**Background**

Data centres join racks with patch cords of 12 OM5 multimode fibres in a round 3 mm cord, with aramid yarn round loose fibres. The cords need an unpinned multi-fibre push-pull plug (MPO) with its own dust cap. Technicians handle it by the fingertips in crowded panels, without tools.

**Goals**

- Pushed in from the cord end, it latches by itself. A straight pull on its grip of at most 10 N frees it.
- Loss per mated pair: at most 0.5 dB, through 500 matings.
- The cord holds 50 N straight and 30 N sideways, and the grip 30 N. No pull on the cord may part the mated faces.
- The fibres bend no tighter than 30 mm radius at the cord exit.
- At most 70 mm from mating face to the end of the cord's protection.
- The front can be taken off with a tool after the fibres are fixed, for repolishing.
- The cap goes on either way up and never touches the fibre ends.
- Lime colour shows the fibre type.

**Constraints**

- Adapter to IEC 61754-7: nose 9.49 to 9.59 x 4.89 to 4.99 mm; key 2.4 to 2.6 wide, 5.59 to 5.69 over nose and key. Two hooks run in side grooves 2.8 to 3.0 high, 8.34 to 8.54 across the floors, to catches 8 mm behind the nose's front.
- What closes over the hooks: 10.85 to 11.05 mm inside, at most 12.59 x 7.7 outside, pressed forward with 2.9 to 6.9 N at the catch.
- Fibre end face to IEC 61754-5: 6.4 x 2.4 to 2.5 mm, guide holes 0.7 at 4.6 pitch, fibres at 0.25 pitch. It stands 8.8 to 9.2 mm ahead of the catches. Mating pushes it back about 0.8 mm, against 7.8 to 11.8 N.
- Indoors, -10 to 60 °C.
- 500,000 a year, mid-priced; optical quality comes before the last saving.
- The maker moulds small plastic parts and assembles cords. Its general moulds hold ±0.05 mm at best, and fibre work is done by hand at benches.

## Design

**What the adapter leaves open**

The standards fix the nose, the hooks' way and the fibre end face. What I choose is how the faces are pressed together, how the hooks are locked and freed, and how the cord's pull gets round the fibres. Three loads govern: 50 N along the cord, a side pull on the cord, which I take as 33 N for a margin on the 30 N asked, and 30 N on the grip.

| Choice | Taken | Alternative | Why it loses |
|---|---|---|---|
| Path of the cord's pull | cord to housing, ferrule floating | cord fixed to the ferrule | 50 N far exceeds the 9.9 N spring, so the faces would part |
| Return of the grip | two small coils in side channels | one round coil round the body | the body is 10.3 mm wide and the sleeve may be only 7.7 high |
| Contact spring | round coil | oval coil | saves height, but needs special winding; the round one fits under a rib |
| Rear closure | snap arms | weld | cannot be opened for repolishing |

**Pressing the faces together**

The ferrule is 8 mm long, with a 7 x 3 mm shoulder that rests on a step in the housing. Its face stands 1.1 mm proud of the nose, 9.1 mm ahead of the catches. The opening gives it at least 0.1 mm on every side, so the mating plug's pins do the fine alignment. The opening's corners are nearly sharp (R0.05) because the ferrule's edges are square.

The main spring is 0.53 mm wire, 4.6 mm outside, with 8 active coils, 15.5 mm free and 8.6 mm fitted. With G = 70 GPa its rate is 70,000 x 0.53⁴ / (8 x 4.07³ x 8) = 1.28 N/mm. That gives 8.8 N at rest, 9.9 N at 0.8 mm and 10.8 N at the 1.5 mm stop, all inside the band. At the stop it is 7.1 mm long, against 5.3 mm solid. Its 3.54 mm bore passes the 3 mm cord, so it can wait on the cord during assembly.

The body is 5.4 mm high. The spring's guide bore widens to about 5 mm at the rear, which would leave 0.2 mm of wall. Ribs 3.3 mm wide, 6 mm over both, bring this to 0.5 mm.

A slotted spacer carries the spring's force to the ferrule. It goes on sideways over the ribbon, after gluing and polishing.

**Locking and freeing the hooks**

The hooks climb ramps and push the sleeve back. They drop behind the catches, and the sleeve returns over them. At rest its front is 7.5 mm behind the nose's front. Drawn back 2.6 mm it stands at 10.1 mm, clear of the hooks' recess, which ends at 9.5 mm. It then meets the housing's rear flange and takes the plug along. The catches' 45° backs open the hooks.

The two sleeve springs are 0.23 mm wire, 1.35 mm outside, with 22.5 active coils, 11 mm free and 9.3 mm fitted. Together they have 1.55 N/mm: 2.6 N at rest, 6.7 N at full stroke, and about 3.3 N where the hooks are caught, some 0.4 mm back from rest.

A tooth under the sleeve overlaps a wedge on the housing by 0.4 mm and holds the preload. It snaps over once, so the sleeve is acetal, which stretches and slides well.

**A back that clicks shut and opens again**

Two arms on the rear body snap into side windows. Each is 0.85 mm thick and bends 0.43 mm at about 6.3 mm from its root: 1.5 x 0.85 x 0.43 / 6.3² = 1.4% strain, acceptable once in glass-filled PBT. A 0.25 mm gap at the collar gives the overtravel to click. The barbs are raked 15°, so a pull draws them deeper.

With the sleeve drawn back, its two 1 mm holes lie over the windows, and a tool's pins press the barbs in.

Cord pull plus spring is about 60 N. On two barbs of 0.43 x 2.7 mm that is 26 MPa.

**Holding the cord and guiding its bend**

The yarn is spread on a 5 mm post with three grooves, and a brass ring is crimped over it. The ring's neck grips the jacket, backed by a bought eyelet inside. The fibres slide freely through the eyelet when the ferrule moves.

A side pull of 33 N, 6.1 mm from the post's root, gives 201 N·mm. On a 5 mm tube with a 3.3 mm bore that is 20 MPa. If the pull acts where the cord leaves the ring, 11.6 mm from the root, it is about 39 MPa. A stiff boot moves the pull further out, towards its end 33.3 mm from the root, where it would be about 111 MPa. A spigot reaching 4.4 mm into the housing takes the moment, with six crush ribs to remove its play.

The boot tapers from 7.4 to 3.9 mm over 33.3 mm, with seven pairs of slots, each pair turned a quarter from the last.

**A cap that clears the fibres**

Two keyways let the cap on either way up. Four low ribs grip the nose's flats. When the cap touches the sleeve, the ferrule's face is still 1.2 mm short of the pocket's narrowing end. Pressed harder, the sleeve gives way until the key meets the keyway's end, and 0.6 mm is left.

**Pieces and how they are made**

At 500,000 a year, moulds pay for every plastic piece.

| Piece | Material | Process and what it asks |
|---|---|---|
| Housing | PBT-GF30 | moulded; cores meet at the ferrule's step, side slides form grooves, channels and windows |
| Sleeve | acetal, lime | moulded; two cores meet at the waist, side pins form the holes |
| Rear body | PBT-GF30 | moulded; one front core for spring seat and passage |
| Spacer | PBT-GF30 | moulded; side core for the slot |
| Ferrule | PPS-GF40 | precision moulded on core pins, polished after gluing |
| Ferrule boot | silicone | moulded round a blade |
| Boot | TPE | moulded; core drawn out at the wide end, side slides with blades 0.2 to 0.35 mm thick form the slots |
| Dust cap | PP | moulded on one drafted core |
| Springs (1 + 2) | stainless steel 304 | coiled, closed ends, stress relieved |
| Crimp ring | brass C260 | blanked, deep drawn, trimmed; even 0.35 mm wall |

Bought: the cord, a tinned copper eyelet to DIN 46228-1 (1.7 x 0.15 x 6 mm) and heat-cured epoxy.

**Order at the bench**

1. Thread boot and crimp ring on the cord. Strip it, push the eyelet into the jacket, tape the fibres flat and bare their ends.
2. Slide rear body and main spring back over the jacket.
3. Fit ferrule boot and ferrule, fill with epoxy, cure at 100 °C, cleave and polish.
4. Separately, lay the sleeve springs in the housing and snap the sleeve on from the front.
5. Slip on the spacer, then push the front over the ferrule until the barbs click.
6. Spread the yarn, crimp the ring, push the boot home, test and cap.

**Check against the brief**

| Target | Verdict |
|---|---|
| Latches by itself, pushed from the cord end | to be tested in an adapter; the springs return the sleeve |
| Unplugging pull, 10 N | to be tested; the springs take 6.7 N, the hooks' share is unknown |
| 0.5 dB, 500 matings | to be tested |
| Cord 50 N straight | to be tested; barbs at 26 MPa, crimp unproven |
| Cord 30 N sideways | to be tested; post at 20 to 111 MPa with 33 N, by where the pull acts, which must first be worked out from the boot's stiffness |
| Grip 30 N | met pulled back, about 4 MPa on the flange, where acetal yields at about 60; pushed forward, to be tested: 30 N and the springs' 2.6 N on the 2 x 0.4 mm tooth are 41 MPa |
| Pull does not part the faces | to be tested with the 50 N; the load path bypasses the ferrule |
| Bend radius 30 mm | to be tested; the slots close at 33 mm or more in every direction, but the TPE can still give, and past the boot's end nothing limits the bend: a quarter turn at 30 mm takes 47 mm of guide, so a curved guide must be added unless the buyer names a smaller turn |
| Length 70 mm | met; 61.1 mm with this boot; a 47 mm curved guide starting behind the crimp ring would end about 87 mm along the cord, so the buyer would have to allow more |
| Opens with a tool | to be tested; the holes reach the barbs, but each opening and closing strains the arms by 1.4% again; if they crack, they must be made thinner |
| Cap either way up, clear of fibres | met; two keyways, 0.6 mm left at worst |
| Lime colour | met; the sleeve |
| Nose, key, grooves | met as drawn; 9.54 x 4.94, key 2.5 wide and 5.64 over, grooves 2.9 high and 8.44 across; not shown for moulded parts: the moulds' ±0.05 mm uses up the nose's whole band, so the mould must be corrected to its middle |
| Closing over the hooks | met; 10.95 inside (10.85 to 11.05), 12.52 x 7.62 outside (at most 12.59 x 7.7) |
| Force at the catch, 2.9 to 6.9 N | to be tested; 3.3 N worked |
| Fibre end face | outline met, 6.4 x 2.45; to be tested for the fibres' positions and for the 9.1 mm ahead of the catches, which has 0.1 mm to spare |
| Mated force, 7.8 to 11.8 N | met; 9.9 N |
| -10 to 60 °C | to be tested |
| Mid price | not costed |

Weak spots still open:

- The ferrule's face is 0.1 mm from its upper position limit, and the catch force is near its lower one. If first parts fall outside, the housing's step or the sleeve springs must change.
- The housing's wall thins to 0.3 mm beside the hook recesses. Whether it fills must be worked out before the mould is cut.
- The ferrule's bores must lie within microns, which a general mould cannot hold. It needs its own precision tool, and a moulder who can run it has yet to be found.

**Boot slots that close in time**

Slots 1 mm wide would stop a kink, but at the boot's thin end they would close only at about 12 mm radius (1 mm / 2.05 mm = 0.49 rad per 5.7 mm), and at about 8 mm in a slanting bend that closes both sets (12 mm / √2). The slots are therefore 0.35 mm wide at the thick end and narrow to 0.2 mm at the thin one. Even when moulded 0.05 mm too wide, the last pair closes at 5.7 x 2.05 / 0.25 = 47 mm, or 33 mm in a slanting bend (47 mm / √2), and the thicker pairs close no later.

Closed slots don't make the TPE rigid, so its stiffness must still be tested. The bend past the boot's end must be tested too, since at 30 mm the slotted 17 mm turn the cord by only about 33° (17 mm / 30 mm = 0.57 rad). The slots close sooner still, at 16 to 27° by the bend's direction (each slot's width over its radius, added up: 0.28 to 0.47 rad), which leaves more of a sharp turn to the free cord.

design.py (build123d, millimetres) builds the pieces and their assembly, and ends with product, the parts list, where each made piece names the folder of its shop programs. Its other words: bodies: what moves as one, the first standing still; joins: how the copies of a body hold; joints: a tree, each at 0 in the pose drawn; stops: copies that meet at the end of a range; springs: their two ends; order: each copy with the way it comes from, and how far; show: about six seconds of the product at work; stands: false if it is held, hung or bolted down; set: formed after fitting; beside: lies by the product; in_place: wound, tied or threaded where it sits; yearly: how many are made in a year; spec: the ratings, loads, sizes and flows of such a product; tools: tool points with their payload; tolerances: datums, sizes and fits that matter, by piece.

FILE: design.py
"""Unpinned 12-fibre MPO plug on a 3 mm OM5 cord, with its dust cap. X runs from the nose to the cord."""
from math import radians, tan

from build123d import *

DRAFT = 0.5
PLAY = 0.2
LEAD = 0.3  # chamfer on what is plugged together

# MT ferrule to IEC 61754-5, measured from its end face
FERRULE_L, FERRULE_W, FERRULE_H = 8, 6.4, 2.45
FERRULE_OUT = 1.1  # 9.1 in front of the catch (IEC 61754-7: 8.8 to 9.2)
FERRULE_TRAVEL, MATED_TRAVEL = 1.5, 0.8
SHOULDER_L, SHOULDER_W, SHOULDER_H, SHOULDER_R = 2, 7, 3, 0.2  # its corners clear those of the housing's bore
GUIDE_D, GUIDE_PITCH, GUIDE_LEAD = 0.7, 4.6, 0.1  # for the pins of the mating plug
GATE_POCKET_W, GATE_POCKET_DEPTH = 1.4, 0.4
FIBRES, FIBRE_D, FIBRE_BORE, FIBRE_PITCH = 12, 0.125, 0.127, 0.25
FIBRE_PROUD = 0.002  # the polish leaves the tips 1 to 3 microns above the flat, square face
FUNNEL_X, FUNNEL_D = 1, 0.22  # tapered entry of each bore, and the groove that leads to it
RIBBON_X, RIBBON_W, RIBBON_T = 3.7, 3.1, 0.3  # with its tape
GLUE_X, GLUE_L, GLUE_W = 1.5, 3, 3.2  # glue window
THROAT_X, THROAT_H = 2.5, 0.7
ENTRY_X, ENTRY_W, ENTRY_H, FERRULE_BOOT_L = 6, 3.45, 1.3, 3
FERRULE_BOOT_W, FERRULE_BOOT_H = ENTRY_W + 0.15, ENTRY_H + 0.2  # squeezed in the entry to dam the epoxy

# Housing, measured from its front; nose, key, grooves and catches in the middle of the limits of IEC 61754-7
NOSE_D, NOSE_H, NOSE_L = 9.54, 4.94, 7.7
KEY_L, KEY_W, KEY_H = 7.1, 2.5, 0.7
KEY_TOP = NOSE_H / 2 + KEY_H
GROOVE_D, GROOVE_H, FLARE = 8.44, 2.9, 0.4
RAMP_X, CREST_X, CATCH_X, RECESS_END = 5.5, 6.5, 8, 9.5
NECK_D, NECK_END, BODY_X = 10.3, 18.4, 19
BODY_D, BODY_H, RIB_W, RIB_H = 10.7, 5.4, 3.3, 6
FLANGE_X, FLANGE_D, FLANGE_H, HOUSING_L = 22.2, 11, 6.8, 23.2
WEDGE_L, WEDGE_Z = 1.4, 2.95
LATCH_X, WINDOW_L, WINDOW_H = 12.5, 1.6, 3.3  # under the tool holes of the drawn-back sleeve
BORE_R, SPRING_GUIDE_D = 0.2, 4.75
OPENING_R = 0.05  # all but sharp, so that the square-edged ferrule floats freely
CHANNEL_Y, CHANNEL_D, CHANNEL_END = 4.9, 1.5, 19.6

# Release sleeve, measured from its front; outside and mouth to IEC 61754-7
SLEEVE_X, SLEEVE_L, SLEEVE_D, SLEEVE_H = 7.5, 12.1, 12.52, 7.58
BAND_L, BAND_H, BAND_STEP = 3.1, 7.62, 0.05
GRIPS, GRIP_PITCH, GRIP_DEPTH = 4, 2, 0.18
HOLE_X, HOLE_D = 1.7, 1
LABEL_X, LABEL_L, LABEL_W, LABEL_DEPTH = 10.1, 2.2, 8.2, 0.04
MOUTH_D, MOUTH_H, MOUTH_LEAD, HOOK_L = 10.95, 5.8, 0.4, 2.3
WAIST_X, LUG_T = 2.8, 1
TOOTH_L, TOOTH_LAND, TOOTH_W, TOOTH_Z = 1.8, 0.6, 2, 2.55
STROKE = round(FLANGE_X - SLEEVE_X - SLEEVE_L, 1)

# Pinless spacer
SPACER_L, SPACER_W, SPACER_SEAT_T, SPACER_RELIEF, SPACER_SLOT = 2.5, 6.3, 0.8, 1.2, 1

# Rear body, measured from its collar's front
SEAM = 0.25  # gap to the housing: the overtravel that lets the barbs click in
COLLAR_L, COLLAR_LAND, COLLAR_END_D = 3.25, 1.4, 8
SPIGOT_L, SPIGOT_PLAY, CRUSH_RIB_W, CRUSH_RIB_Y = 4.65, 0.1, 0.5, 2.9
ARM_T, ARM_H, ARM_HOLLOW_D, BARB, BARB_LAND = 0.85, 2.7, 5.7, 0.5, 0.5
ARM_Y = (SHOULDER_W + PLAY) / 2
RAKE = tan(radians(15))  # a pull on the cord draws the barbs into their windows
POST_D, POST_L, PASSAGE_D = 5, 6.1, 3.2  # the passage slides over the cord's jacket
BEAD_X, BEAD_END, BEAD_D = 0.8, 1.6, 5.9  # on the post: holds the boot's lip and stops the crimp ring
POST_GROOVES, POST_GROOVE_X, POST_PITCH, POST_GROOVE_DEPTH = 3, 0.9, 1.3, 0.15  # behind the bead

# Crimp ring, eyelet and cord
RING_T, RING_L, RING_BARREL, RING_CONE = 0.35, 10, 4.9, 1.7
EYELET_D, EYELET_T, EYELET_L, EYELET_FLARE_D, EYELET_FLARE_L = 1.7, 0.15, 6, 2.5, 0.6  # DIN 46228-1
CORD_D = 3
CORD_BORE, YARN_T, BUNDLE_D = 2, 0.14, 1.1
SPREAD_T = YARN_T * (CORD_BORE - YARN_T) / POST_D  # the same yarn, spread round the post
RING_BORE, RING_NECK = POST_D + 0.05, CORD_D - 0.3  # as crimped: the yarn is squeezed by half, the jacket by 30%
CORD_END = 75  # a stub of the cord
FAN_X, FAN_L = 9.5, 18  # where the ribbon parts into loose fibres

# Boot, measured from its front: (x, diameter)
BOOT_L = 33.3
LIP_D, LIP_L, BOOT_GRIP = 5.1, 0.7, 0.3  # the lip lies between collar and bead
BOOT_OUTLINE = [(0, 7.4), (7, 7.2), (14, 6.8), (20, 5.8), (26, 4.7), (BOOT_L, 3.9)]
SLOT_X, SLOT_PITCH = 13.8, 2.85
SLOTS = [(0.35, 1.8), (0.3, 2.8), (0.3, 1.8), (0.25, 2.8), (0.2, 2), (0.2, 2.4), (0.2, 2)]  # (width, web left between the pair); they close before the cord bends to 30 mm radius

# Dust cap, measured from its mouth
CAP_L, CAP_W, CAP_H = 10.3, 11.2, 8
CAP_TIP_L, CAP_TIP_W, CAP_TIP_H = 4, 3.2, 3
CAP_RIB_X, CAP_RIB_L, CAP_RIB_W, CAP_RIB_H = 6, 1.4, 7, 0.6
CAP_STEP, CAP_KEYWAY_W, CAP_GATE_X = 0.3, 4.3, 2.4
CAP_SEAM = [(0, -5), (-5.4, -4.4)]
CAP_DEPTH, CAP_HOLLOW_L = 9.8, 3.5
CAP_GRIP, CAP_GRIP_X, CAP_GRIP_Y, CAP_GRIP_W = 0.1, 4.5, 2.8, 0.5  # four ribs, this much tight on the nose
CAP_AT = (29.9, 19.75, CAP_H / 2)

# Places along the plug
AXIS_Z = BAND_H / 2
FERRULE_X = -FERRULE_OUT
SPACER_X = FERRULE_X + FERRULE_L
STEP_X = SPACER_X - SHOULDER_L
SPRING_GUIDE_X = SPACER_X + SPACER_L - PLAY
MAIN_SPRING_X = SPACER_X + SPACER_L + SPACER_SEAT_T
STOP_X = SLEEVE_X + WAIST_X
ARM_TIP_X = SPACER_X + SPACER_L + FERRULE_TRAVEL
REAR_X = HOUSING_L + SEAM
SEAT_X = REAR_X - SPIGOT_L
BOOT_X = REAR_X + COLLAR_L
RING_X = BOOT_X + BEAD_END
JACKET_X = RING_X + RING_BARREL + RING_CONE

MAIN_SPRING = {"wire": 0.53, "outer": 4.6, "active_coils": 8, "free_length": 15.5, "fitted_length": round(SEAT_X - MAIN_SPRING_X, 1)}
# Sleeve springs: together 2.6 N at rest, 3.3 N at the catch (IEC 61754-7: 2.9 to 6.9) and 6.7 N at full stroke
SLEEVE_SPRING = {"wire": 0.23, "outer": 1.35, "active_coils": 22.5, "free_length": 11, "fitted_length": round(CHANNEL_END - STOP_X, 1)}

FROM_FRONT = (Align.MIN, Align.CENTER, Align.CENTER)
FROM_REAR = (Align.MAX, Align.CENTER, Align.CENTER)


def turned(outside, inside=None):
    """A body of revolution about X, from (x, diameter) corners listed front to rear."""
    inside = inside or [(outside[0][0], 0), (outside[-1][0], 0)]
    with BuildPart() as body:
        with BuildSketch():
            Polygon(*[(x, d / 2) for x, d in inside + outside[::-1]], align=None)
        revolve(axis=Axis.X)
    return body.part


def groove_band(reach=BODY_D / 2):
    """The band across the nose in which the adapter's hooks run, flared at the front to gather them."""
    with BuildPart() as band:
        with BuildSketch(Plane.XZ):
            Polygon((0, 0), (RECESS_END, 0), (RECESS_END, GROOVE_H / 2), (2 * FLARE, GROOVE_H / 2), (0, GROOVE_H / 2 + FLARE), align=None)
            mirror(about=Plane.XZ)
        extrude(amount=reach, both=True)
    return band.part


def hook_grooves():
    """The way of the adapter's hooks: lead-in groove, ramp, catch with a 45 degree back, recess."""
    rise = (NOSE_D - GROOVE_D) / 2
    floor = [(0, GROOVE_D - 2 * LEAD), (LEAD, GROOVE_D), (RAMP_X, GROOVE_D), (CREST_X, NOSE_D), (CATCH_X - rise, NOSE_D), (CATCH_X, GROOVE_D), (RECESS_END, GROOVE_D)]
    with BuildPart() as grooves:
        add(groove_band())
        add(turned(floor), mode=Mode.SUBTRACT)
    return grooves.part


def bore_sizes(x):
    """Width, height and spring guide's diameter of the housing's drafted bore at x."""
    spread = 2 * tan(radians(DRAFT))
    room = PLAY + spread * (x - STEP_X)
    return SHOULDER_W + room, SHOULDER_H + room, SPRING_GUIDE_D + spread * (x - SPRING_GUIDE_X)


def housing_bore():
    """The ferrule's opening, the room behind its step, and the main spring's guide, with a chamfered rear mouth."""
    width, height, guide = bore_sizes(HOUSING_L - PLAY)
    with BuildPart() as bore:
        with BuildSketch(Plane.YZ.offset(STEP_X)):
            RectangleRounded(FERRULE_W + PLAY, FERRULE_H + PLAY, OPENING_R)
        extrude(amount=-STEP_X, taper=-DRAFT)
        with BuildSketch(Plane.YZ.offset(STEP_X)):
            RectangleRounded(SHOULDER_W + PLAY, SHOULDER_H + PLAY, BORE_R)
        extrude(amount=HOUSING_L - PLAY - STEP_X, taper=-DRAFT)
        extrude(bore.faces().sort_by(Axis.X)[-1], PLAY, taper=-45)
        add(turned([(SPRING_GUIDE_X, SPRING_GUIDE_D), (HOUSING_L - PLAY, guide), (HOUSING_L, guide + 2 * PLAY)]))
    return bore.part


def make_housing():
    with BuildPart() as housing:
        add(turned([(0, NOSE_D - 2 * LEAD), (LEAD, NOSE_D), (RECESS_END, NOSE_D), (RECESS_END, NECK_D), (NECK_END, NECK_D), (BODY_X, BODY_D), (HOUSING_L, FLANGE_D)]))
        with BuildSketch(Plane.XZ):  # flats of nose, body and flange
            heights = [(0, 0), (0, NOSE_H - 2 * LEAD), (LEAD, NOSE_H), (NOSE_L, NOSE_H), (NOSE_L + WEDGE_L, BODY_H), (FLANGE_X, BODY_H),
                       (FLANGE_X, FLANGE_H), (HOUSING_L, FLANGE_H), (HOUSING_L, 0)]
            Polygon(*[(x, -h / 2) for x, h in heights], align=None)
            mirror(about=Plane.XZ)
        extrude(amount=BODY_D, both=True, mode=Mode.INTERSECT)
        with BuildSketch(Plane.XZ), Locations((LEAD, NOSE_H / 2)):  # key
            Trapezoid(KEY_L, KEY_H, 45, align=Align.MIN)
        extrude(amount=KEY_W / 2, both=True)
        with BuildSketch(Plane.XZ):  # ribs over the main spring
            Polygon((NOSE_L, NOSE_H / 2), (FLANGE_X, NOSE_H / 2), (FLANGE_X, RIB_H / 2), (NOSE_L + WEDGE_L, WEDGE_Z), align=None)
            mirror(about=Plane.XZ)
        extrude(amount=RIB_W / 2, both=True)
        add(hook_grooves(), mode=Mode.SUBTRACT)
        with BuildSketch(Plane.YZ.offset(RECESS_END)):  # spring channels
            with GridLocations(2 * CHANNEL_Y + 2, 0, 2, 1):
                SlotCenterToCenter(2, CHANNEL_D)
        extrude(amount=CHANNEL_END - RECESS_END, mode=Mode.SUBTRACT)
        with BuildSketch():  # windows for the rear body's barbs
            Polygon((LATCH_X - WINDOW_L, ARM_Y - PLAY), (LATCH_X - PLAY * RAKE, ARM_Y - PLAY), (LATCH_X + 2 * RAKE, ARM_Y + 2), (LATCH_X - WINDOW_L, ARM_Y + 2), align=None)
            mirror(about=Plane.XZ)
        extrude(amount=WINDOW_H / 2, both=True, mode=Mode.SUBTRACT)
        with BuildSketch(), Locations((STOP_X, 0)):  # slot behind the wedge stop, in which the sleeve's tooth runs
            RectangleRounded(TOOTH_L + STROKE, TOOTH_W + 2 * PLAY, BORE_R, align=(Align.MIN, Align.CENTER))
        extrude(amount=-RIB_H, mode=Mode.SUBTRACT)
        add(housing_bore(), mode=Mode.SUBTRACT)
    return housing.part


def sleeve_bore(flanks, length):
    """One end of the sleeve's bore, opening out from the waist, with ways for the housing's ribs. The upper one springs over the key once, at assembly."""
    with BuildPart() as bore:
        for width, height in ((SLEEVE_D, BODY_H + PLAY), (RIB_W + PLAY, 2 * WEDGE_Z + PLAY)):
            with BuildSketch(Plane.YZ.offset(WAIST_X)):
                RectangleRounded(width, height, 0.15)
            extrude(amount=length, taper=-DRAFT)
        add(turned(flanks), mode=Mode.INTERSECT)
    return bore.part


def sleeve_mouth():
    """Its chamfer presses the adapter's hooks into their recesses, and its wall keeps them there."""
    with BuildPart() as mouth:
        add(turned([(0, MOUTH_D + 2 * MOUTH_LEAD), (MOUTH_LEAD, MOUTH_D), (HOOK_L, MOUTH_D)]))
        Box(HOOK_L, SLEEVE_D, MOUTH_H, align=FROM_FRONT, mode=Mode.INTERSECT)
        add(sleeve_bore([(0, NECK_D + PLAY + 0.1), (WAIST_X, NECK_D + PLAY)], -WAIST_X))
    return mouth.part


def sleeve_guide():
    """Runs on the housing's neck, body and ribs, with a groove over each spring."""
    step = BODY_X - SLEEVE_X - STROKE - PLAY
    flanks = [(WAIST_X, NECK_D + PLAY), (step - 0.4, NECK_D + PLAY + 0.1), (step, BODY_D + PLAY), (SLEEVE_L, FLANGE_D + 0.15)]
    with BuildPart() as guide:
        add(sleeve_bore(flanks, SLEEVE_L - WAIST_X))
        with GridLocations(0, 2 * CHANNEL_Y, 1, 2):
            add(turned([(WAIST_X, CHANNEL_D - 0.05), (SLEEVE_L, CHANNEL_D + 0.1)]))
        with BuildSketch(Plane.XZ), Locations((WAIST_X, 0)):  # leaves the tooth that snaps behind the wedge stop
            Polygon((0, -WEDGE_Z - PLAY), (TOOTH_L, -WEDGE_Z - PLAY), (TOOTH_LAND, -TOOTH_Z), (0, -TOOTH_Z), align=None)
        extrude(amount=TOOTH_W / 2, both=True, mode=Mode.SUBTRACT)
    return guide.part


def make_sleeve():
    crest, valley, rim = SLEEVE_D / 2, SLEEVE_D / 2 - GRIP_DEPTH, BAND_L + GRIPS * GRIP_PITCH
    with BuildPart() as sleeve:
        with BuildSketch():  # round flanks: front band, grip ribs, rear rim
            with BuildLine():
                Polyline((BAND_L, valley), (BAND_L - 0.15, crest), (0, crest), (0, 0), (SLEEVE_L, 0), (SLEEVE_L, crest), (rim + 0.3, crest), (rim, valley))
                for x in (BAND_L + k * GRIP_PITCH for k in range(GRIPS)):
                    ThreePointArc((x, valley), (x + GRIP_PITCH / 2, crest), (x + GRIP_PITCH, valley))
            make_face()
        revolve(axis=Axis.X)
        with BuildSketch(Plane.XZ):  # flats, with the raised front band
            Polygon((0, 0), (SLEEVE_L, 0), (SLEEVE_L, SLEEVE_H / 2), (BAND_L + 0.3, BAND_H / 2 - BAND_STEP), (BAND_L - 0.15, BAND_H / 2), (0, BAND_H / 2), align=None)
            mirror(about=Plane.XZ)
        extrude(amount=SLEEVE_D, both=True, mode=Mode.INTERSECT)
        ends = sleeve.faces().sort_by(Axis.X)
        fillet(ends[0].edges() + ends[-1].edges(), 0.12)
        add([sleeve_mouth(), sleeve_guide()], mode=Mode.SUBTRACT)
        with Locations((WAIST_X, 0, 0)), GridLocations(0, NOSE_D + PLAY + LUG_T, 1, 2):  # lugs that the springs push on
            Box(WAIST_X - HOOK_L, LUG_T, CHANNEL_D - 2 * PLAY, align=FROM_REAR)
        with Locations((HOLE_X, 0, 0)):  # with the sleeve drawn back, the removal tool's pins press the barbs in through these holes
            Cylinder(HOLE_D / 2, SLEEVE_D + 1, rotation=(90, 0, 0), mode=Mode.SUBTRACT)
        with Locations((LABEL_X, 0, SLEEVE_H / 2)):  # label field
            Box(LABEL_L, LABEL_W, 2 * LABEL_DEPTH, mode=Mode.SUBTRACT)
    return sleeve.part


def grooved(d, start=0):
    """(x, diameter) corners of the crimp grooves, which post, yarn and ring share."""
    groove = [(-0.5, d), (-0.2, d - 2 * POST_GROOVE_DEPTH), (0.2, d - 2 * POST_GROOVE_DEPTH), (0.5, d)]
    return [(start + POST_GROOVE_X + k * POST_PITCH + x, across) for k in range(POST_GROOVES) for x, across in groove]


def fibre_passage():
    """Hollows the arms, so that they bend clear of the main spring, and runs on through spigot and post."""
    return turned([(ARM_TIP_X - REAR_X, ARM_HOLLOW_D + PLAY), (-SPIGOT_L, ARM_HOLLOW_D), (-SPIGOT_L, PASSAGE_D + 0.25), (COLLAR_L + POST_L, PASSAGE_D)])


def make_rear_body():
    end, tip, catch = COLLAR_L + POST_L, ARM_TIP_X - REAR_X, LATCH_X - REAR_X
    inner, bead, stop = ARM_Y - ARM_T, COLLAR_L + BEAD_X, COLLAR_L + BEAD_END
    width, height, guide = bore_sizes(SEAT_X)
    with BuildPart() as rear:
        add(turned([(0, FLANGE_D), (COLLAR_LAND, FLANGE_D), (COLLAR_L, COLLAR_END_D)]))
        Box(COLLAR_L, FLANGE_D + 1, FLANGE_H, align=FROM_FRONT, mode=Mode.INTERSECT)
        add(turned([(COLLAR_L, POST_D), (bead, POST_D), (bead, BEAD_D), (stop - 0.4, BEAD_D), (stop, BEAD_D - 0.15), (stop, POST_D),
                    *grooved(POST_D, stop), (end - 0.2, POST_D), (end, POST_D - 0.4)]))  # crimp post
        with BuildSketch(Plane.YZ.offset(-SPIGOT_L)):  # spigot: takes the cord's side pull and seats the main spring
            RectangleRounded(width - SPIGOT_PLAY, height - SPIGOT_PLAY, BORE_R)
        extrude(amount=SPIGOT_L, taper=-DRAFT)
        add(turned([(-SPIGOT_L, guide - SPIGOT_PLAY), (0, bore_sizes(REAR_X)[2] - SPIGOT_PLAY)]))
        with BuildSketch(Plane.YZ.offset(-SPIGOT_L)):  # six crush ribs take up its play
            Rectangle(width, CRUSH_RIB_W)
            with GridLocations(2 * CRUSH_RIB_Y, 0, 2, 1):
                Rectangle(CRUSH_RIB_W, height)
        extrude(amount=SPIGOT_L, taper=-DRAFT)
        with BuildSketch():  # latch arms, whose tips end the ferrule's travel
            Polygon((tip, inner), (-SPIGOT_L - 0.4, inner), (-SPIGOT_L, inner - 0.2), (-SPIGOT_L, ARM_Y), (catch, ARM_Y), (catch + BARB * RAKE, ARM_Y + BARB),
                    (catch - BARB_LAND, ARM_Y + BARB), (tip, ARM_Y - PLAY), align=None)
            mirror(about=Plane.XZ)
        extrude(amount=ARM_H / 2, both=True)
        add(fibre_passage(), mode=Mode.SUBTRACT)
    return rear.part

def ferrule_bores(front=0):
    """Guide holes and fibre bores from x = front. From the rear entry a ramp lifts the fibres into grooves, and funnels lead them into the bores."""
    with BuildPart() as bores:
        with BuildSketch(Plane.YZ.offset(ENTRY_X)):
            Rectangle(GLUE_W, THROAT_H)
        extrude(amount=THROAT_X - ENTRY_X, taper=DRAFT)
        with BuildSketch(Plane.XZ):  # ramp
            Polygon((THROAT_X, 0), (THROAT_X, -THROAT_H / 2), (RIBBON_X, -THROAT_H / 2), align=None)
        extrude(amount=GLUE_W, both=True, mode=Mode.SUBTRACT)
        with BuildSketch(Plane.YZ.offset(FERRULE_L)):
            Rectangle(ENTRY_W, ENTRY_H)
        extrude(amount=ENTRY_X - FERRULE_L, taper=DRAFT)
        with GridLocations(0, FIBRE_PITCH, 1, FIBRES):
            add(turned([(front, FIBRE_BORE), (FUNNEL_X, FIBRE_BORE), (GLUE_X, FUNNEL_D), (RIBBON_X, FUNNEL_D)]))
        with GridLocations(0, GUIDE_PITCH, 1, 2):
            add(turned([(front, GUIDE_D), (FERRULE_L, GUIDE_D)]))
    return bores.part

def make_ferrule():
    with BuildPart() as ferrule:
        Box(FERRULE_L, FERRULE_W, FERRULE_H, align=FROM_FRONT)
        with BuildSketch(Plane.YZ.offset(FERRULE_L)):
            RectangleRounded(SHOULDER_W, SHOULDER_H, SHOULDER_R)
        extrude(amount=-SHOULDER_L)
        with Locations((FERRULE_L, -SHOULDER_W / 2, 0)):  # keeps the gate's scar off the housing
            Box(GATE_POCKET_W, 2 * GATE_POCKET_DEPTH, SHOULDER_H, align=FROM_REAR, mode=Mode.SUBTRACT)
        with BuildSketch(), Locations((GLUE_X + GLUE_L / 2, 0)):
            Rectangle(GLUE_L, GLUE_W)
        extrude(amount=FERRULE_H, mode=Mode.SUBTRACT)
        with GridLocations(0, GUIDE_PITCH, 1, 2):  # lead-ins for the mating pins
            add(turned([(0, GUIDE_D + 2 * GUIDE_LEAD), (GUIDE_LEAD, GUIDE_D)]), mode=Mode.SUBTRACT)
        add(ferrule_bores(), mode=Mode.SUBTRACT)
    return ferrule.part


def make_ferrule_boot():
    with BuildPart() as boot:
        with BuildSketch(Plane.YZ):
            Rectangle(FERRULE_BOOT_W, FERRULE_BOOT_H)
            Rectangle(RIBBON_W, RIBBON_T, mode=Mode.SUBTRACT)
        extrude(amount=FERRULE_BOOT_L)
    return boot.part


def spacer_slot(reach=SPACER_W):
    """Open to one side, to slip over ferrule boot and ribbon. It runs right across the seat, so that the spring bears on the centre line."""
    to_side = (Align.MIN, Align.MAX, Align.CENTER)
    with BuildPart() as slot:
        with Locations((0, FERRULE_BOOT_W / 2 + 0.1, 0)):
            Box(SPACER_RELIEF, reach, FERRULE_BOOT_H + 0.1, align=to_side)
            Box(SPACER_L, reach, SPACER_SLOT, align=to_side)
        with Locations((SPACER_L, SPACER_W / 2, 0)):
            Box(SPACER_SEAT_T, reach, SPACER_SLOT, align=to_side)
    return slot.part


def make_spacer():
    with BuildPart() as spacer:
        Box(SPACER_L, SPACER_W, SHOULDER_H, align=FROM_FRONT)
        with BuildSketch(Plane.YZ.offset(SPACER_L)):  # seat for the whole end coil
            Circle(MAIN_SPRING["outer"] / 2 - 0.1)
        extrude(amount=SPACER_SEAT_T)
        add(spacer_slot(), mode=Mode.SUBTRACT)
    return spacer.part


def coil(spring):
    with BuildPart() as tube:
        with BuildSketch():
            Circle(spring["outer"] / 2)
            Circle(spring["outer"] / 2 - spring["wire"], mode=Mode.SUBTRACT)
        extrude(amount=spring["fitted_length"])
    return tube.part


def make_main_spring():
    return coil(MAIN_SPRING)


def make_sleeve_spring():
    return coil(SLEEVE_SPRING)


def stepped_plug(barrel, neck, length, wall=0, crimped=False):
    """The crimp ring's bore with blended steps, or its outside, one wall further out."""
    shoulder = RING_BARREL + 0.3 * wall  # keeps the cone as thick as the rest
    large, small = barrel + 2 * wall, neck + 2 * wall
    with BuildPart() as plug:
        add(turned([(0, large), *(grooved(large) if crimped else []), (shoulder, large), (shoulder + RING_CONE, small), (length, small)]))
        fillet(plug.edges().filter_by(GeomType.CIRCLE).sort_by(Axis.X)[-3], 3 * RING_T + wall)
        fillet(plug.edges().filter_by(GeomType.CIRCLE).sort_by(Axis.X)[-2], 5 * RING_T - wall)
    return plug.part


def make_crimp_ring(barrel=RING_BORE, neck=RING_NECK, length=RING_L, crimped=True):
    # As crimped: the barrel presses the yarn into the post's grooves, the neck presses the jacket on the eyelet
    with BuildPart() as ring:
        add(stepped_plug(barrel, neck, length, RING_T, crimped))
        add(stepped_plug(barrel, neck, length, 0, crimped), mode=Mode.SUBTRACT)
    return ring.part


def make_eyelet():  # backs the jacket under the crimp and keeps the fibres free
    skin = [(-EYELET_FLARE_L, EYELET_FLARE_D), (0, EYELET_D), (EYELET_L - EYELET_FLARE_L, EYELET_D)]
    return turned(skin, [(x, d - 2 * EYELET_T) for x, d in skin])


def boot_bore():
    """A lip that snaps over the post's bead, a seat that is stretched on the crimp ring, then a taper to the cord."""
    seat = RING_BORE + 2 * RING_T - BOOT_GRIP
    return turned([(0, LIP_D), (LIP_L, LIP_D), (BEAD_X, BEAD_D - 0.2), (BEAD_END, BEAD_D - 0.2), (BEAD_END + RING_BARREL + 0.5, seat),
                   (BEAD_END + RING_L + 1, CORD_D + 0.5), (BOOT_L, CORD_D + 0.05)])


def make_boot():
    with BuildPart() as boot:
        with BuildSketch():
            with BuildLine():
                skin = Spline([(x, d / 2) for x, d in BOOT_OUTLINE])
                Polyline(skin @ 0, (0, 0), (BOOT_L, 0), skin @ 1)
            make_face()
        revolve(axis=Axis.X)
        fillet(boot.faces().sort_by(Axis.X)[0].edges(), 0.3)
        add(boot_bore(), mode=Mode.SUBTRACT)
        for row, (width, web) in enumerate(SLOTS):  # pairs of slots, each a quarter turn from the last
            with BuildSketch(Plane.XY if row % 2 else Plane.XZ):
                with Locations((SLOT_X + row * SLOT_PITCH, 0)), GridLocations(0, web + 4, 1, 2):
                    SlotOverall(4, width, rotation=90)
            extrude(amount=4, both=True, mode=Mode.SUBTRACT)
    return boot.part


def cap_pocket():
    """Takes the IEC 61754-7 nose either way up; four low ribs grip its flats."""
    width, height = NOSE_D + 0.15, NOSE_H + 0.3
    with BuildPart() as pocket:
        with BuildSketch(Plane.YZ):
            Rectangle(width, height)
        extrude(amount=-CAP_DEPTH, taper=DRAFT)
        with BuildSketch(Plane.YZ.offset(-CAP_DEPTH - CAP_HOLLOW_L), mode=Mode.PRIVATE) as tip:  # hollow end
            Rectangle(CAP_TIP_W - 0.6, CAP_TIP_H - 0.6)
        loft([pocket.faces().sort_by(Axis.X)[0], tip.sketch.face()])
        with BuildSketch(Plane.YZ):
            Rectangle(CAP_KEYWAY_W, 2 * KEY_TOP + PLAY)
        extrude(amount=-NOSE_L, taper=DRAFT)
        Box(CAP_STEP, width + 0.1, 2 * KEY_TOP + PLAY, align=FROM_REAR)
        crest, end = (NOSE_H - CAP_GRIP) / 2, -CAP_DEPTH - 1
        for y in (-CAP_GRIP_Y, CAP_GRIP_Y):
            with BuildSketch(Plane.XZ.offset(y)):
                Polygon((-CAP_GRIP_X, height / 2), (end, height / 2), (end, crest - 0.05), (-CAP_GRIP_X - 1, crest), align=None)
                mirror(about=Plane.XZ)
            extrude(amount=CAP_GRIP_W / 2, both=True, mode=Mode.SUBTRACT)
    return pocket.part


def make_dust_cap():
    with BuildPart() as cap:
        with BuildSketch():
            Polygon((0, 0), (0, CAP_W / 2), (-CAP_L, CAP_W / 2), (-CAP_L - CAP_TIP_L, CAP_TIP_W / 2), (-CAP_L - CAP_TIP_L, 0), align=None)
            mirror(about=Plane.XZ)
        extrude(amount=CAP_H / 2, both=True, taper=DRAFT)
        with BuildSketch(Plane.XZ):  # slopes of the tapered end
            Polygon((-CAP_L, CAP_H / 2), (-CAP_L - CAP_TIP_L, CAP_H / 2), (-CAP_L - CAP_TIP_L, CAP_TIP_H / 2), align=None)
            mirror(about=Plane.XZ)
        extrude(amount=CAP_W, both=True, mode=Mode.SUBTRACT)
        with BuildSketch(Plane.XY.offset(CAP_H / 2)), Locations((-CAP_RIB_X, 0)):  # grip rib
            Rectangle(CAP_RIB_L, CAP_RIB_W)
        extrude(amount=CAP_RIB_H, taper=DRAFT)
        with BuildSketch(Plane.XZ.offset(CAP_W / 2)), Locations((-CAP_GATE_X, 0)):  # ring and dimple at the gate
            Circle(0.65)
            Circle(0.35, mode=Mode.SUBTRACT)
            Circle(0.15)
        extrude(amount=-0.1, mode=Mode.SUBTRACT)
        with BuildSketch(Plane.XY.offset(CAP_H / 2)):  # fine seam from the mouth toward the rib
            Polygon(*CAP_SEAM, *[(x, y - 0.1) for x, y in CAP_SEAM[::-1]], align=None)
        extrude(amount=0.05, both=True, mode=Mode.SUBTRACT)
        add(cap_pocket(), mode=Mode.SUBTRACT)
    return cap.part


def make_cord_jacket():
    length = CORD_END - JACKET_X
    return turned([(0, CORD_D), (length, CORD_D)], [(0, CORD_BORE), (length, CORD_BORE)])


def make_aramid_yarn():
    post = [(0, POST_D), *grooved(POST_D), (POST_L - BEAD_END, POST_D)]
    jacket = [(JACKET_X - RING_X, CORD_BORE), (CORD_END - RING_X, CORD_BORE)]
    return turned([(x, d + 2 * SPREAD_T) for x, d in post] + jacket, post + [(x, d - 2 * YARN_T) for x, d in jacket])


def make_fibres():  # bare in the ferrule, then a taped ribbon, then loose in the cord
    with BuildPart() as fibres:
        with BuildSketch(Plane.YZ.offset(FAN_X)):
            Rectangle(RIBBON_W, RIBBON_T)
        with BuildSketch(Plane.YZ.offset(FAN_X + FAN_L)):
            Circle(BUNDLE_D / 2)
        loft()
        extrude(fibres.faces().sort_by(Axis.X)[-1], CORD_END - FAN_X - FAN_L)
        extrude(fibres.faces().sort_by(Axis.X)[0], FAN_X - RIBBON_X)
        with BuildSketch(Plane.YZ.offset(RIBBON_X)), GridLocations(FIBRE_PITCH, 0, FIBRES, 1):
            Circle(FIBRE_D / 2)
        extrude(amount=-RIBBON_X - FIBRE_PROUD)
    return fibres.part


def make_epoxy():  # fills bores, funnels and window, from the end face to the ferrule boot
    with BuildPart() as epoxy:
        Box(ENTRY_X, ENTRY_W, FERRULE_H - 0.4, align=FROM_FRONT)
        add([make_ferrule(), make_fibres()], mode=Mode.SUBTRACT)
    return epoxy.part


def at(x, y=0):
    return (x, y, AXIS_Z)


if __name__ == "__main__":
    sleeve_spring = make_sleeve_spring()
    assembly = Compound(children=[
        Location(at(0)) * make_housing(),  # Housing-1
        Location(at(SLEEVE_X)) * make_sleeve(),  # Sleeve-1
        *[Location(at(STOP_X, y), (0, 90, 0)) * sleeve_spring for y in (-CHANNEL_Y, CHANNEL_Y)],  # Sleeve spring
        Location(at(FERRULE_X)) * make_ferrule(),  # Ferrule-1
        Location(at(FERRULE_X + ENTRY_X)) * make_ferrule_boot(),  # Ferrule boot-1
        Location(at(FERRULE_X)) * make_epoxy(),  # Epoxy-1
        Location(at(FERRULE_X)) * make_fibres(),  # Fibres-1
        Location(at(SPACER_X)) * make_spacer(),  # Spacer-1
        Location(at(MAIN_SPRING_X), (0, 90, 0)) * make_main_spring(),  # Main spring-1
        Location(at(REAR_X)) * make_rear_body(),  # Rear body-1
        Location(at(RING_X)) * make_aramid_yarn(),  # Aramid yarn-1
        Location(at(RING_X)) * make_crimp_ring(),  # Crimp ring-1
        Location(at(BOOT_X)) * make_boot(),  # Boot-1
        Location(at(JACKET_X)) * make_cord_jacket(),  # Cord jacket-1
        Location(at(JACKET_X)) * make_eyelet(),  # Eyelet-1
        Location(CAP_AT) * make_dust_cap(),  # Dust cap-1
    ])

CORD = "12-fibre OM5 cord, 3 mm, LSZH"
MT_BORE = {"size": [-0.001, 0.001], "position": 0.003}
CRIMP_SEAT = {"size": [-0.01, 0.07]}  # never slack under the ring
FINE, CLOSE, USUAL = 0.05, 0.07, 0.1  # plus or minus, on the moulded faces that mate, latch and guide
SEAT_H = bore_sizes(FLANGE_X)[1]
FRONT, REAR = [-1, 0, 0], [1, 0, 0]
product = {
    "name": "MPO fibre connector",
    "yearly": 500000,
    "pieces": {
        "Housing": {"folder": "housing", "material": "PBT-GF30", "finish": "black plastic"},
        "Sleeve": {"folder": "sleeve", "material": "acetal (POM)", "finish": "#b5dc3c plastic"},
        "Sleeve spring": {"folder": "sleeve_spring", "material": "stainless steel 304", "finish": "stainless steel"},
        "Ferrule": {"folder": "ferrule", "material": "PPS-GF40", "finish": "dark grey plastic"},
        "Ferrule boot": {"folder": "ferrule_boot", "material": "silicone", "finish": "black rubber"},
        "Spacer": {"folder": "spacer", "material": "PBT-GF30", "finish": "black plastic"},
        "Main spring": {"folder": "main_spring", "material": "stainless steel 304", "finish": "stainless steel"},
        "Rear body": {"folder": "rear_body", "material": "PBT-GF30", "finish": "black plastic"},
        "Crimp ring": {"folder": "crimp_ring", "material": "brass C260", "finish": "brass", "set": True},
        "Boot": {"folder": "boot", "material": "TPE", "finish": "black rubber"},
        "Dust cap": {"folder": "dust_cap", "material": "PP", "finish": "black plastic"},
        "Cord jacket": {"bought": CORD, "material": "TPE", "finish": "#b9dc6e plastic", "grams": 0.25},
        "Aramid yarn": {"bought": CORD, "material": "aramid", "finish": "yellow fabric", "grams": 0.05},
        "Fibres": {"bought": "12 OM5 fibres 50/125, loose in the cord", "material": "glass", "finish": "#7fb2d9 plastic", "grams": 0.06},  # they come with the cord and slide in it
        "Eyelet": {"bought": "flared tube DIN 46228-1 A 1-6, 1.7 x 0.15 x 6, tinned", "material": "copper", "finish": "tin", "grams": 0.04},
        "Epoxy": {"bought": "heat-cured epoxy resin, one dose", "material": "epoxy", "finish": "#a8641e plastic", "grams": 0.02},
    },
    "bodies": {
        "plug": ["Housing-1", "Rear body-1", "Crimp ring-1", "Boot-1", "Cord jacket-1", "Aramid yarn-1", "Eyelet-1"],
        "sleeve": ["Sleeve-1"],
        "ferrule": ["Ferrule-1", "Ferrule boot-1", "Epoxy-1", "Fibres-1", "Spacer-1"],
    },
    "joins": [
        ["Rear body-1", "Housing-1", "snap"],
        ["Sleeve-1", "Housing-1", "snap"],  # snaps over the wedge stop once, then slides behind it
        ["Crimp ring-1", "Aramid yarn-1", "crimp"],
        ["Aramid yarn-1", "Rear body-1", "crimp"],  # the same crimp: the ring presses the yarn on the post
        ["Crimp ring-1", "Cord jacket-1", "crimp"],
        ["Aramid yarn-1", "Eyelet-1", "crimp"],  # the same crimp: the neck presses jacket and yarn on the eyelet
        ["Boot-1", "Rear body-1", "snap"],
        ["Ferrule boot-1", "Ferrule-1", "press"],
        ["Epoxy-1", "Ferrule-1", "glue"],
        ["Fibres-1", "Epoxy-1", "glue"],
    ],
    "joints": [
        {"name": "release", "type": "slide", "on": "plug", "moves": "sleeve", "at": at(STOP_X), "axis": REAR, "range": [0, STROKE]},
        {"name": "float", "type": "slide", "on": "plug", "moves": "ferrule", "at": at(STEP_X), "axis": REAR, "range": [0, FERRULE_TRAVEL]},
    ],
    "stops": [
        {"joint": "release", "at": 0, "between": ["Sleeve-1", "Housing-1"]},
        {"joint": "release", "at": STROKE, "between": ["Sleeve-1", "Housing-1"]},
        {"joint": "float", "at": 0, "between": ["Ferrule-1", "Housing-1"]},
        {"joint": "float", "at": FERRULE_TRAVEL, "between": ["Spacer-1", "Rear body-1"]},
    ],
    "springs": [
        {"copy": "Main spring-1", "from": ["plug", at(SEAT_X)], "to": ["ferrule", at(MAIN_SPRING_X)]},
        {"copy": "Sleeve spring-1", "from": ["plug", at(CHANNEL_END, -CHANNEL_Y)], "to": ["sleeve", at(STOP_X, -CHANNEL_Y)]},
        {"copy": "Sleeve spring-2", "from": ["plug", at(CHANNEL_END, CHANNEL_Y)], "to": ["sleeve", at(STOP_X, CHANNEL_Y)]},
    ],
    "order": [
        {"put": ["Cord jacket-1", "Aramid yarn-1"]},
        {"put": ["Eyelet-1"], "from": FRONT, "travel": 15},
        {"put": ["Fibres-1"], "from": FRONT, "travel": 50},  # they come in the cord, and are taped flat once the eyelet is in
        {"put": ["Rear body-1"], "from": FRONT, "travel": 35},  # rear body and spring wait back on the jacket until the spacer is on
        {"put": ["Main spring-1"], "from": FRONT, "travel": 25},
        {"put": ["Ferrule boot-1"], "from": FRONT, "travel": 12},
        {"put": ["Ferrule-1"], "from": FRONT, "travel": 10},
        {"put": ["Epoxy-1"], "in_place": "poured"},  # cured at 100 C; then the fibres are cleaved and polished with the end face
        {"put": ["Spacer-1"], "from": [0, 1, 0], "travel": 8},
        {"group": "front", "steps": [
            {"put": ["Housing-1"]},
            {"put": ["Sleeve spring-1"], "from": [0, -1, 0], "travel": 5},
            {"put": ["Sleeve spring-2"], "from": [0, 1, 0], "travel": 5},
            {"put": ["Sleeve-1"], "from": FRONT, "travel": 22},
        ]},
        {"put": ["@front"], "from": FRONT, "travel": 27},
        {"put": ["Crimp ring-1"], "from": REAR, "travel": 50},  # ring and boot are threaded on the cord first and slid up now
        {"put": ["Boot-1"], "from": REAR, "travel": 50},
        {"put": ["Dust cap-1"], "from": [0, 0, 1], "travel": 10},
    ],
    "show": [
        {"move": {"release": STROKE, "float": MATED_TRAVEL}, "seconds": 1.5},  # going in: the hooks push the sleeve back, the ferrules meet
        {"move": {"release": 0}, "seconds": 1},  # latched
        {"move": {"release": STROKE}, "seconds": 1.5},  # pulled to unplug
        {"move": {"float": 0}, "seconds": 1},
        {"move": {"release": 0}, "seconds": 1},
    ],
    "beside": ["Dust cap-1"],
    "stands": False,  # an adapter holds it by the housing
    "tolerances": {
        "Ferrule": {"datums": [[FERRULE_L, 0, -FERRULE_H / 2], [FERRULE_L / 2, 0, -FERRULE_H / 2], [FERRULE_L / 2, FERRULE_W / 2, 0]],
                    "features": [{"at": [0, 0, FERRULE_H / 4], "place": CLOSE, "ra": 0.05},  # the polished end face
                                 *[{"at": [FERRULE_L / 2, y, GUIDE_D / 2], **MT_BORE} for y in (-GUIDE_PITCH / 2, GUIDE_PITCH / 2)],
                                 *[{"at": [FUNNEL_X / 2, (k - (FIBRES - 1) / 2) * FIBRE_PITCH, 0], "d": FIBRE_BORE, **MT_BORE}
                                   for k in range(1, FIBRES, 3)]]},  # each with its two neighbours
        # The limits in the comments are those of IEC 61754-7
        "Housing": {"datums": [[STOP_X, 0, PLAY - WEDGE_Z], [KEY_L / 2, 0, -NOSE_H / 2], [KEY_L / 2, -KEY_W / 2, KEY_TOP - KEY_H / 2]],
                    "features": [{"at": [0, 0, 2 * LEAD - NOSE_H / 2], "place": CLOSE},
                                 {"at": [LATCH_X + BARB / 2 * RAKE, ARM_Y + BARB / 2, 0], "place": FINE},
                                 {"at": [NECK_END, KEY_W, BODY_H / 2], "place": CLOSE},
                                 {"at": [STOP_X - 0.5, 0, -WEDGE_Z], "place": FINE},
                                 {"at": [HOUSING_L, FLANGE_D / 2 - 1, 0], "place": CLOSE},
                                 *[{"at": [FLANGE_X, CRUSH_RIB_Y, side * SEAT_H / 2], "place": CLOSE} for side in (-1, 1)],  # the spigot's seat
                                 {"at": [RECESS_END, NOSE_D / 2 - LEAD, GROOVE_H / 2 - LEAD], "place": FINE},  # the recess, and with it the catch
                                 {"at": [KEY_L / 2, KEY_W / 2, KEY_TOP - KEY_H / 2], "place": USUAL},  # key 2.4 to 2.6
                                 {"at": [KEY_L / 2, 0, 0], "d": GROOVE_D, "size": [-USUAL, USUAL]},  # groove floors 8.34 to 8.54
                                 {"at": [KEY_L / 2, KEY_W, NOSE_H / 2], "place": FINE},  # nose 4.89 to 4.99
                                 *[{"at": [KEY_L / 2, GROOVE_D / 2, side * GROOVE_H / 2], "place": FINE} for side in (-1, 1)],  # grooves 2.8 to 3
                                 {"at": [KEY_L / 2, 0, 0], "d": NOSE_D, "size": [-FINE, FINE]},  # flanks 9.49 to 9.59
                                 {"at": [KEY_L / 2, 0, KEY_TOP], "place": FINE}]},  # over the key 5.59 to 5.69
        "Sleeve": {"datums": [[WAIST_X, 0, PLAY - WEDGE_Z], [HOLE_X, 0, -BAND_H / 2]],
                   "features": [{"at": [0, KEY_W, SLEEVE_H / 2 - 0.5], "place": CLOSE},
                                {"at": [HOLE_X, 0, BAND_H / 2], "place": CLOSE},  # 7.7 at most
                                {"at": [HOOK_L, 0, 0], "d": SLEEVE_D, "size": [-USUAL, FINE]},  # 12.19 to 12.59
                                {"at": [2 * MOUTH_LEAD, 0, 0], "d": MOUTH_D, "size": [-USUAL, USUAL]},  # 10.85 to 11.05
                                {"at": [WAIST_X + TOOTH_LAND / 2, 0, -TOOTH_Z], "place": CLOSE}]},

        "Rear body": {"datums": [[LATCH_X - REAR_X + BARB / 2 * RAKE, ARM_Y + BARB / 2, 0], [COLLAR_LAND, 0, -FLANGE_H / 2]],
                      "features": [{"at": [0, FLANGE_D / 2 - 1, 0], "place": CLOSE},
                                   *[{"at": [FLANGE_X - REAR_X, CRUSH_RIB_Y - CRUSH_RIB_W, side * (SEAT_H - SPIGOT_PLAY) / 2], "place": CLOSE} for side in (-1, 1)],
                                   *[{"at": [COLLAR_L + x, 0, POST_D / 2], **CRIMP_SEAT} for x in (BEAD_END + PLAY, POST_L - LEAD)],
                                   *[{"at": [COLLAR_L + BEAD_END + POST_GROOVE_X + k * POST_PITCH, 0, POST_D / 2 - POST_GROOVE_DEPTH], **CRIMP_SEAT}
                                     for k in range(POST_GROOVES)]]},
        "Crimp ring": {"features": [{"at": [x, 0, RING_BORE / 2], "size": [-0.03, 0.02]} for x in (PLAY, POST_L - BEAD_END - LEAD)]},
    },

    "spec": {
        "mates": [["Ferrule-1", "MT ferrule"], ["Housing-1", "MPO plug IEC 61754-7"]],
        "swap": {"pull": REAR, "grip": "Sleeve-1", "release": "release", "tools": False},
        "work": [{"drive": "release", "by": "finger", "out": "release", "travel": STROKE}],
        "loads": [{"on": "Rear body-1", "newtons": 50, "way": REAR}, {"on": "Rear body-1", "newtons": 33, "way": [0, 0, -1], "at": at(BOOT_X + POST_L)},
                  {"joint": "release", "newtons": 30}],
        "celsius": [-10, 60],
        "grams": 4,
    },
}
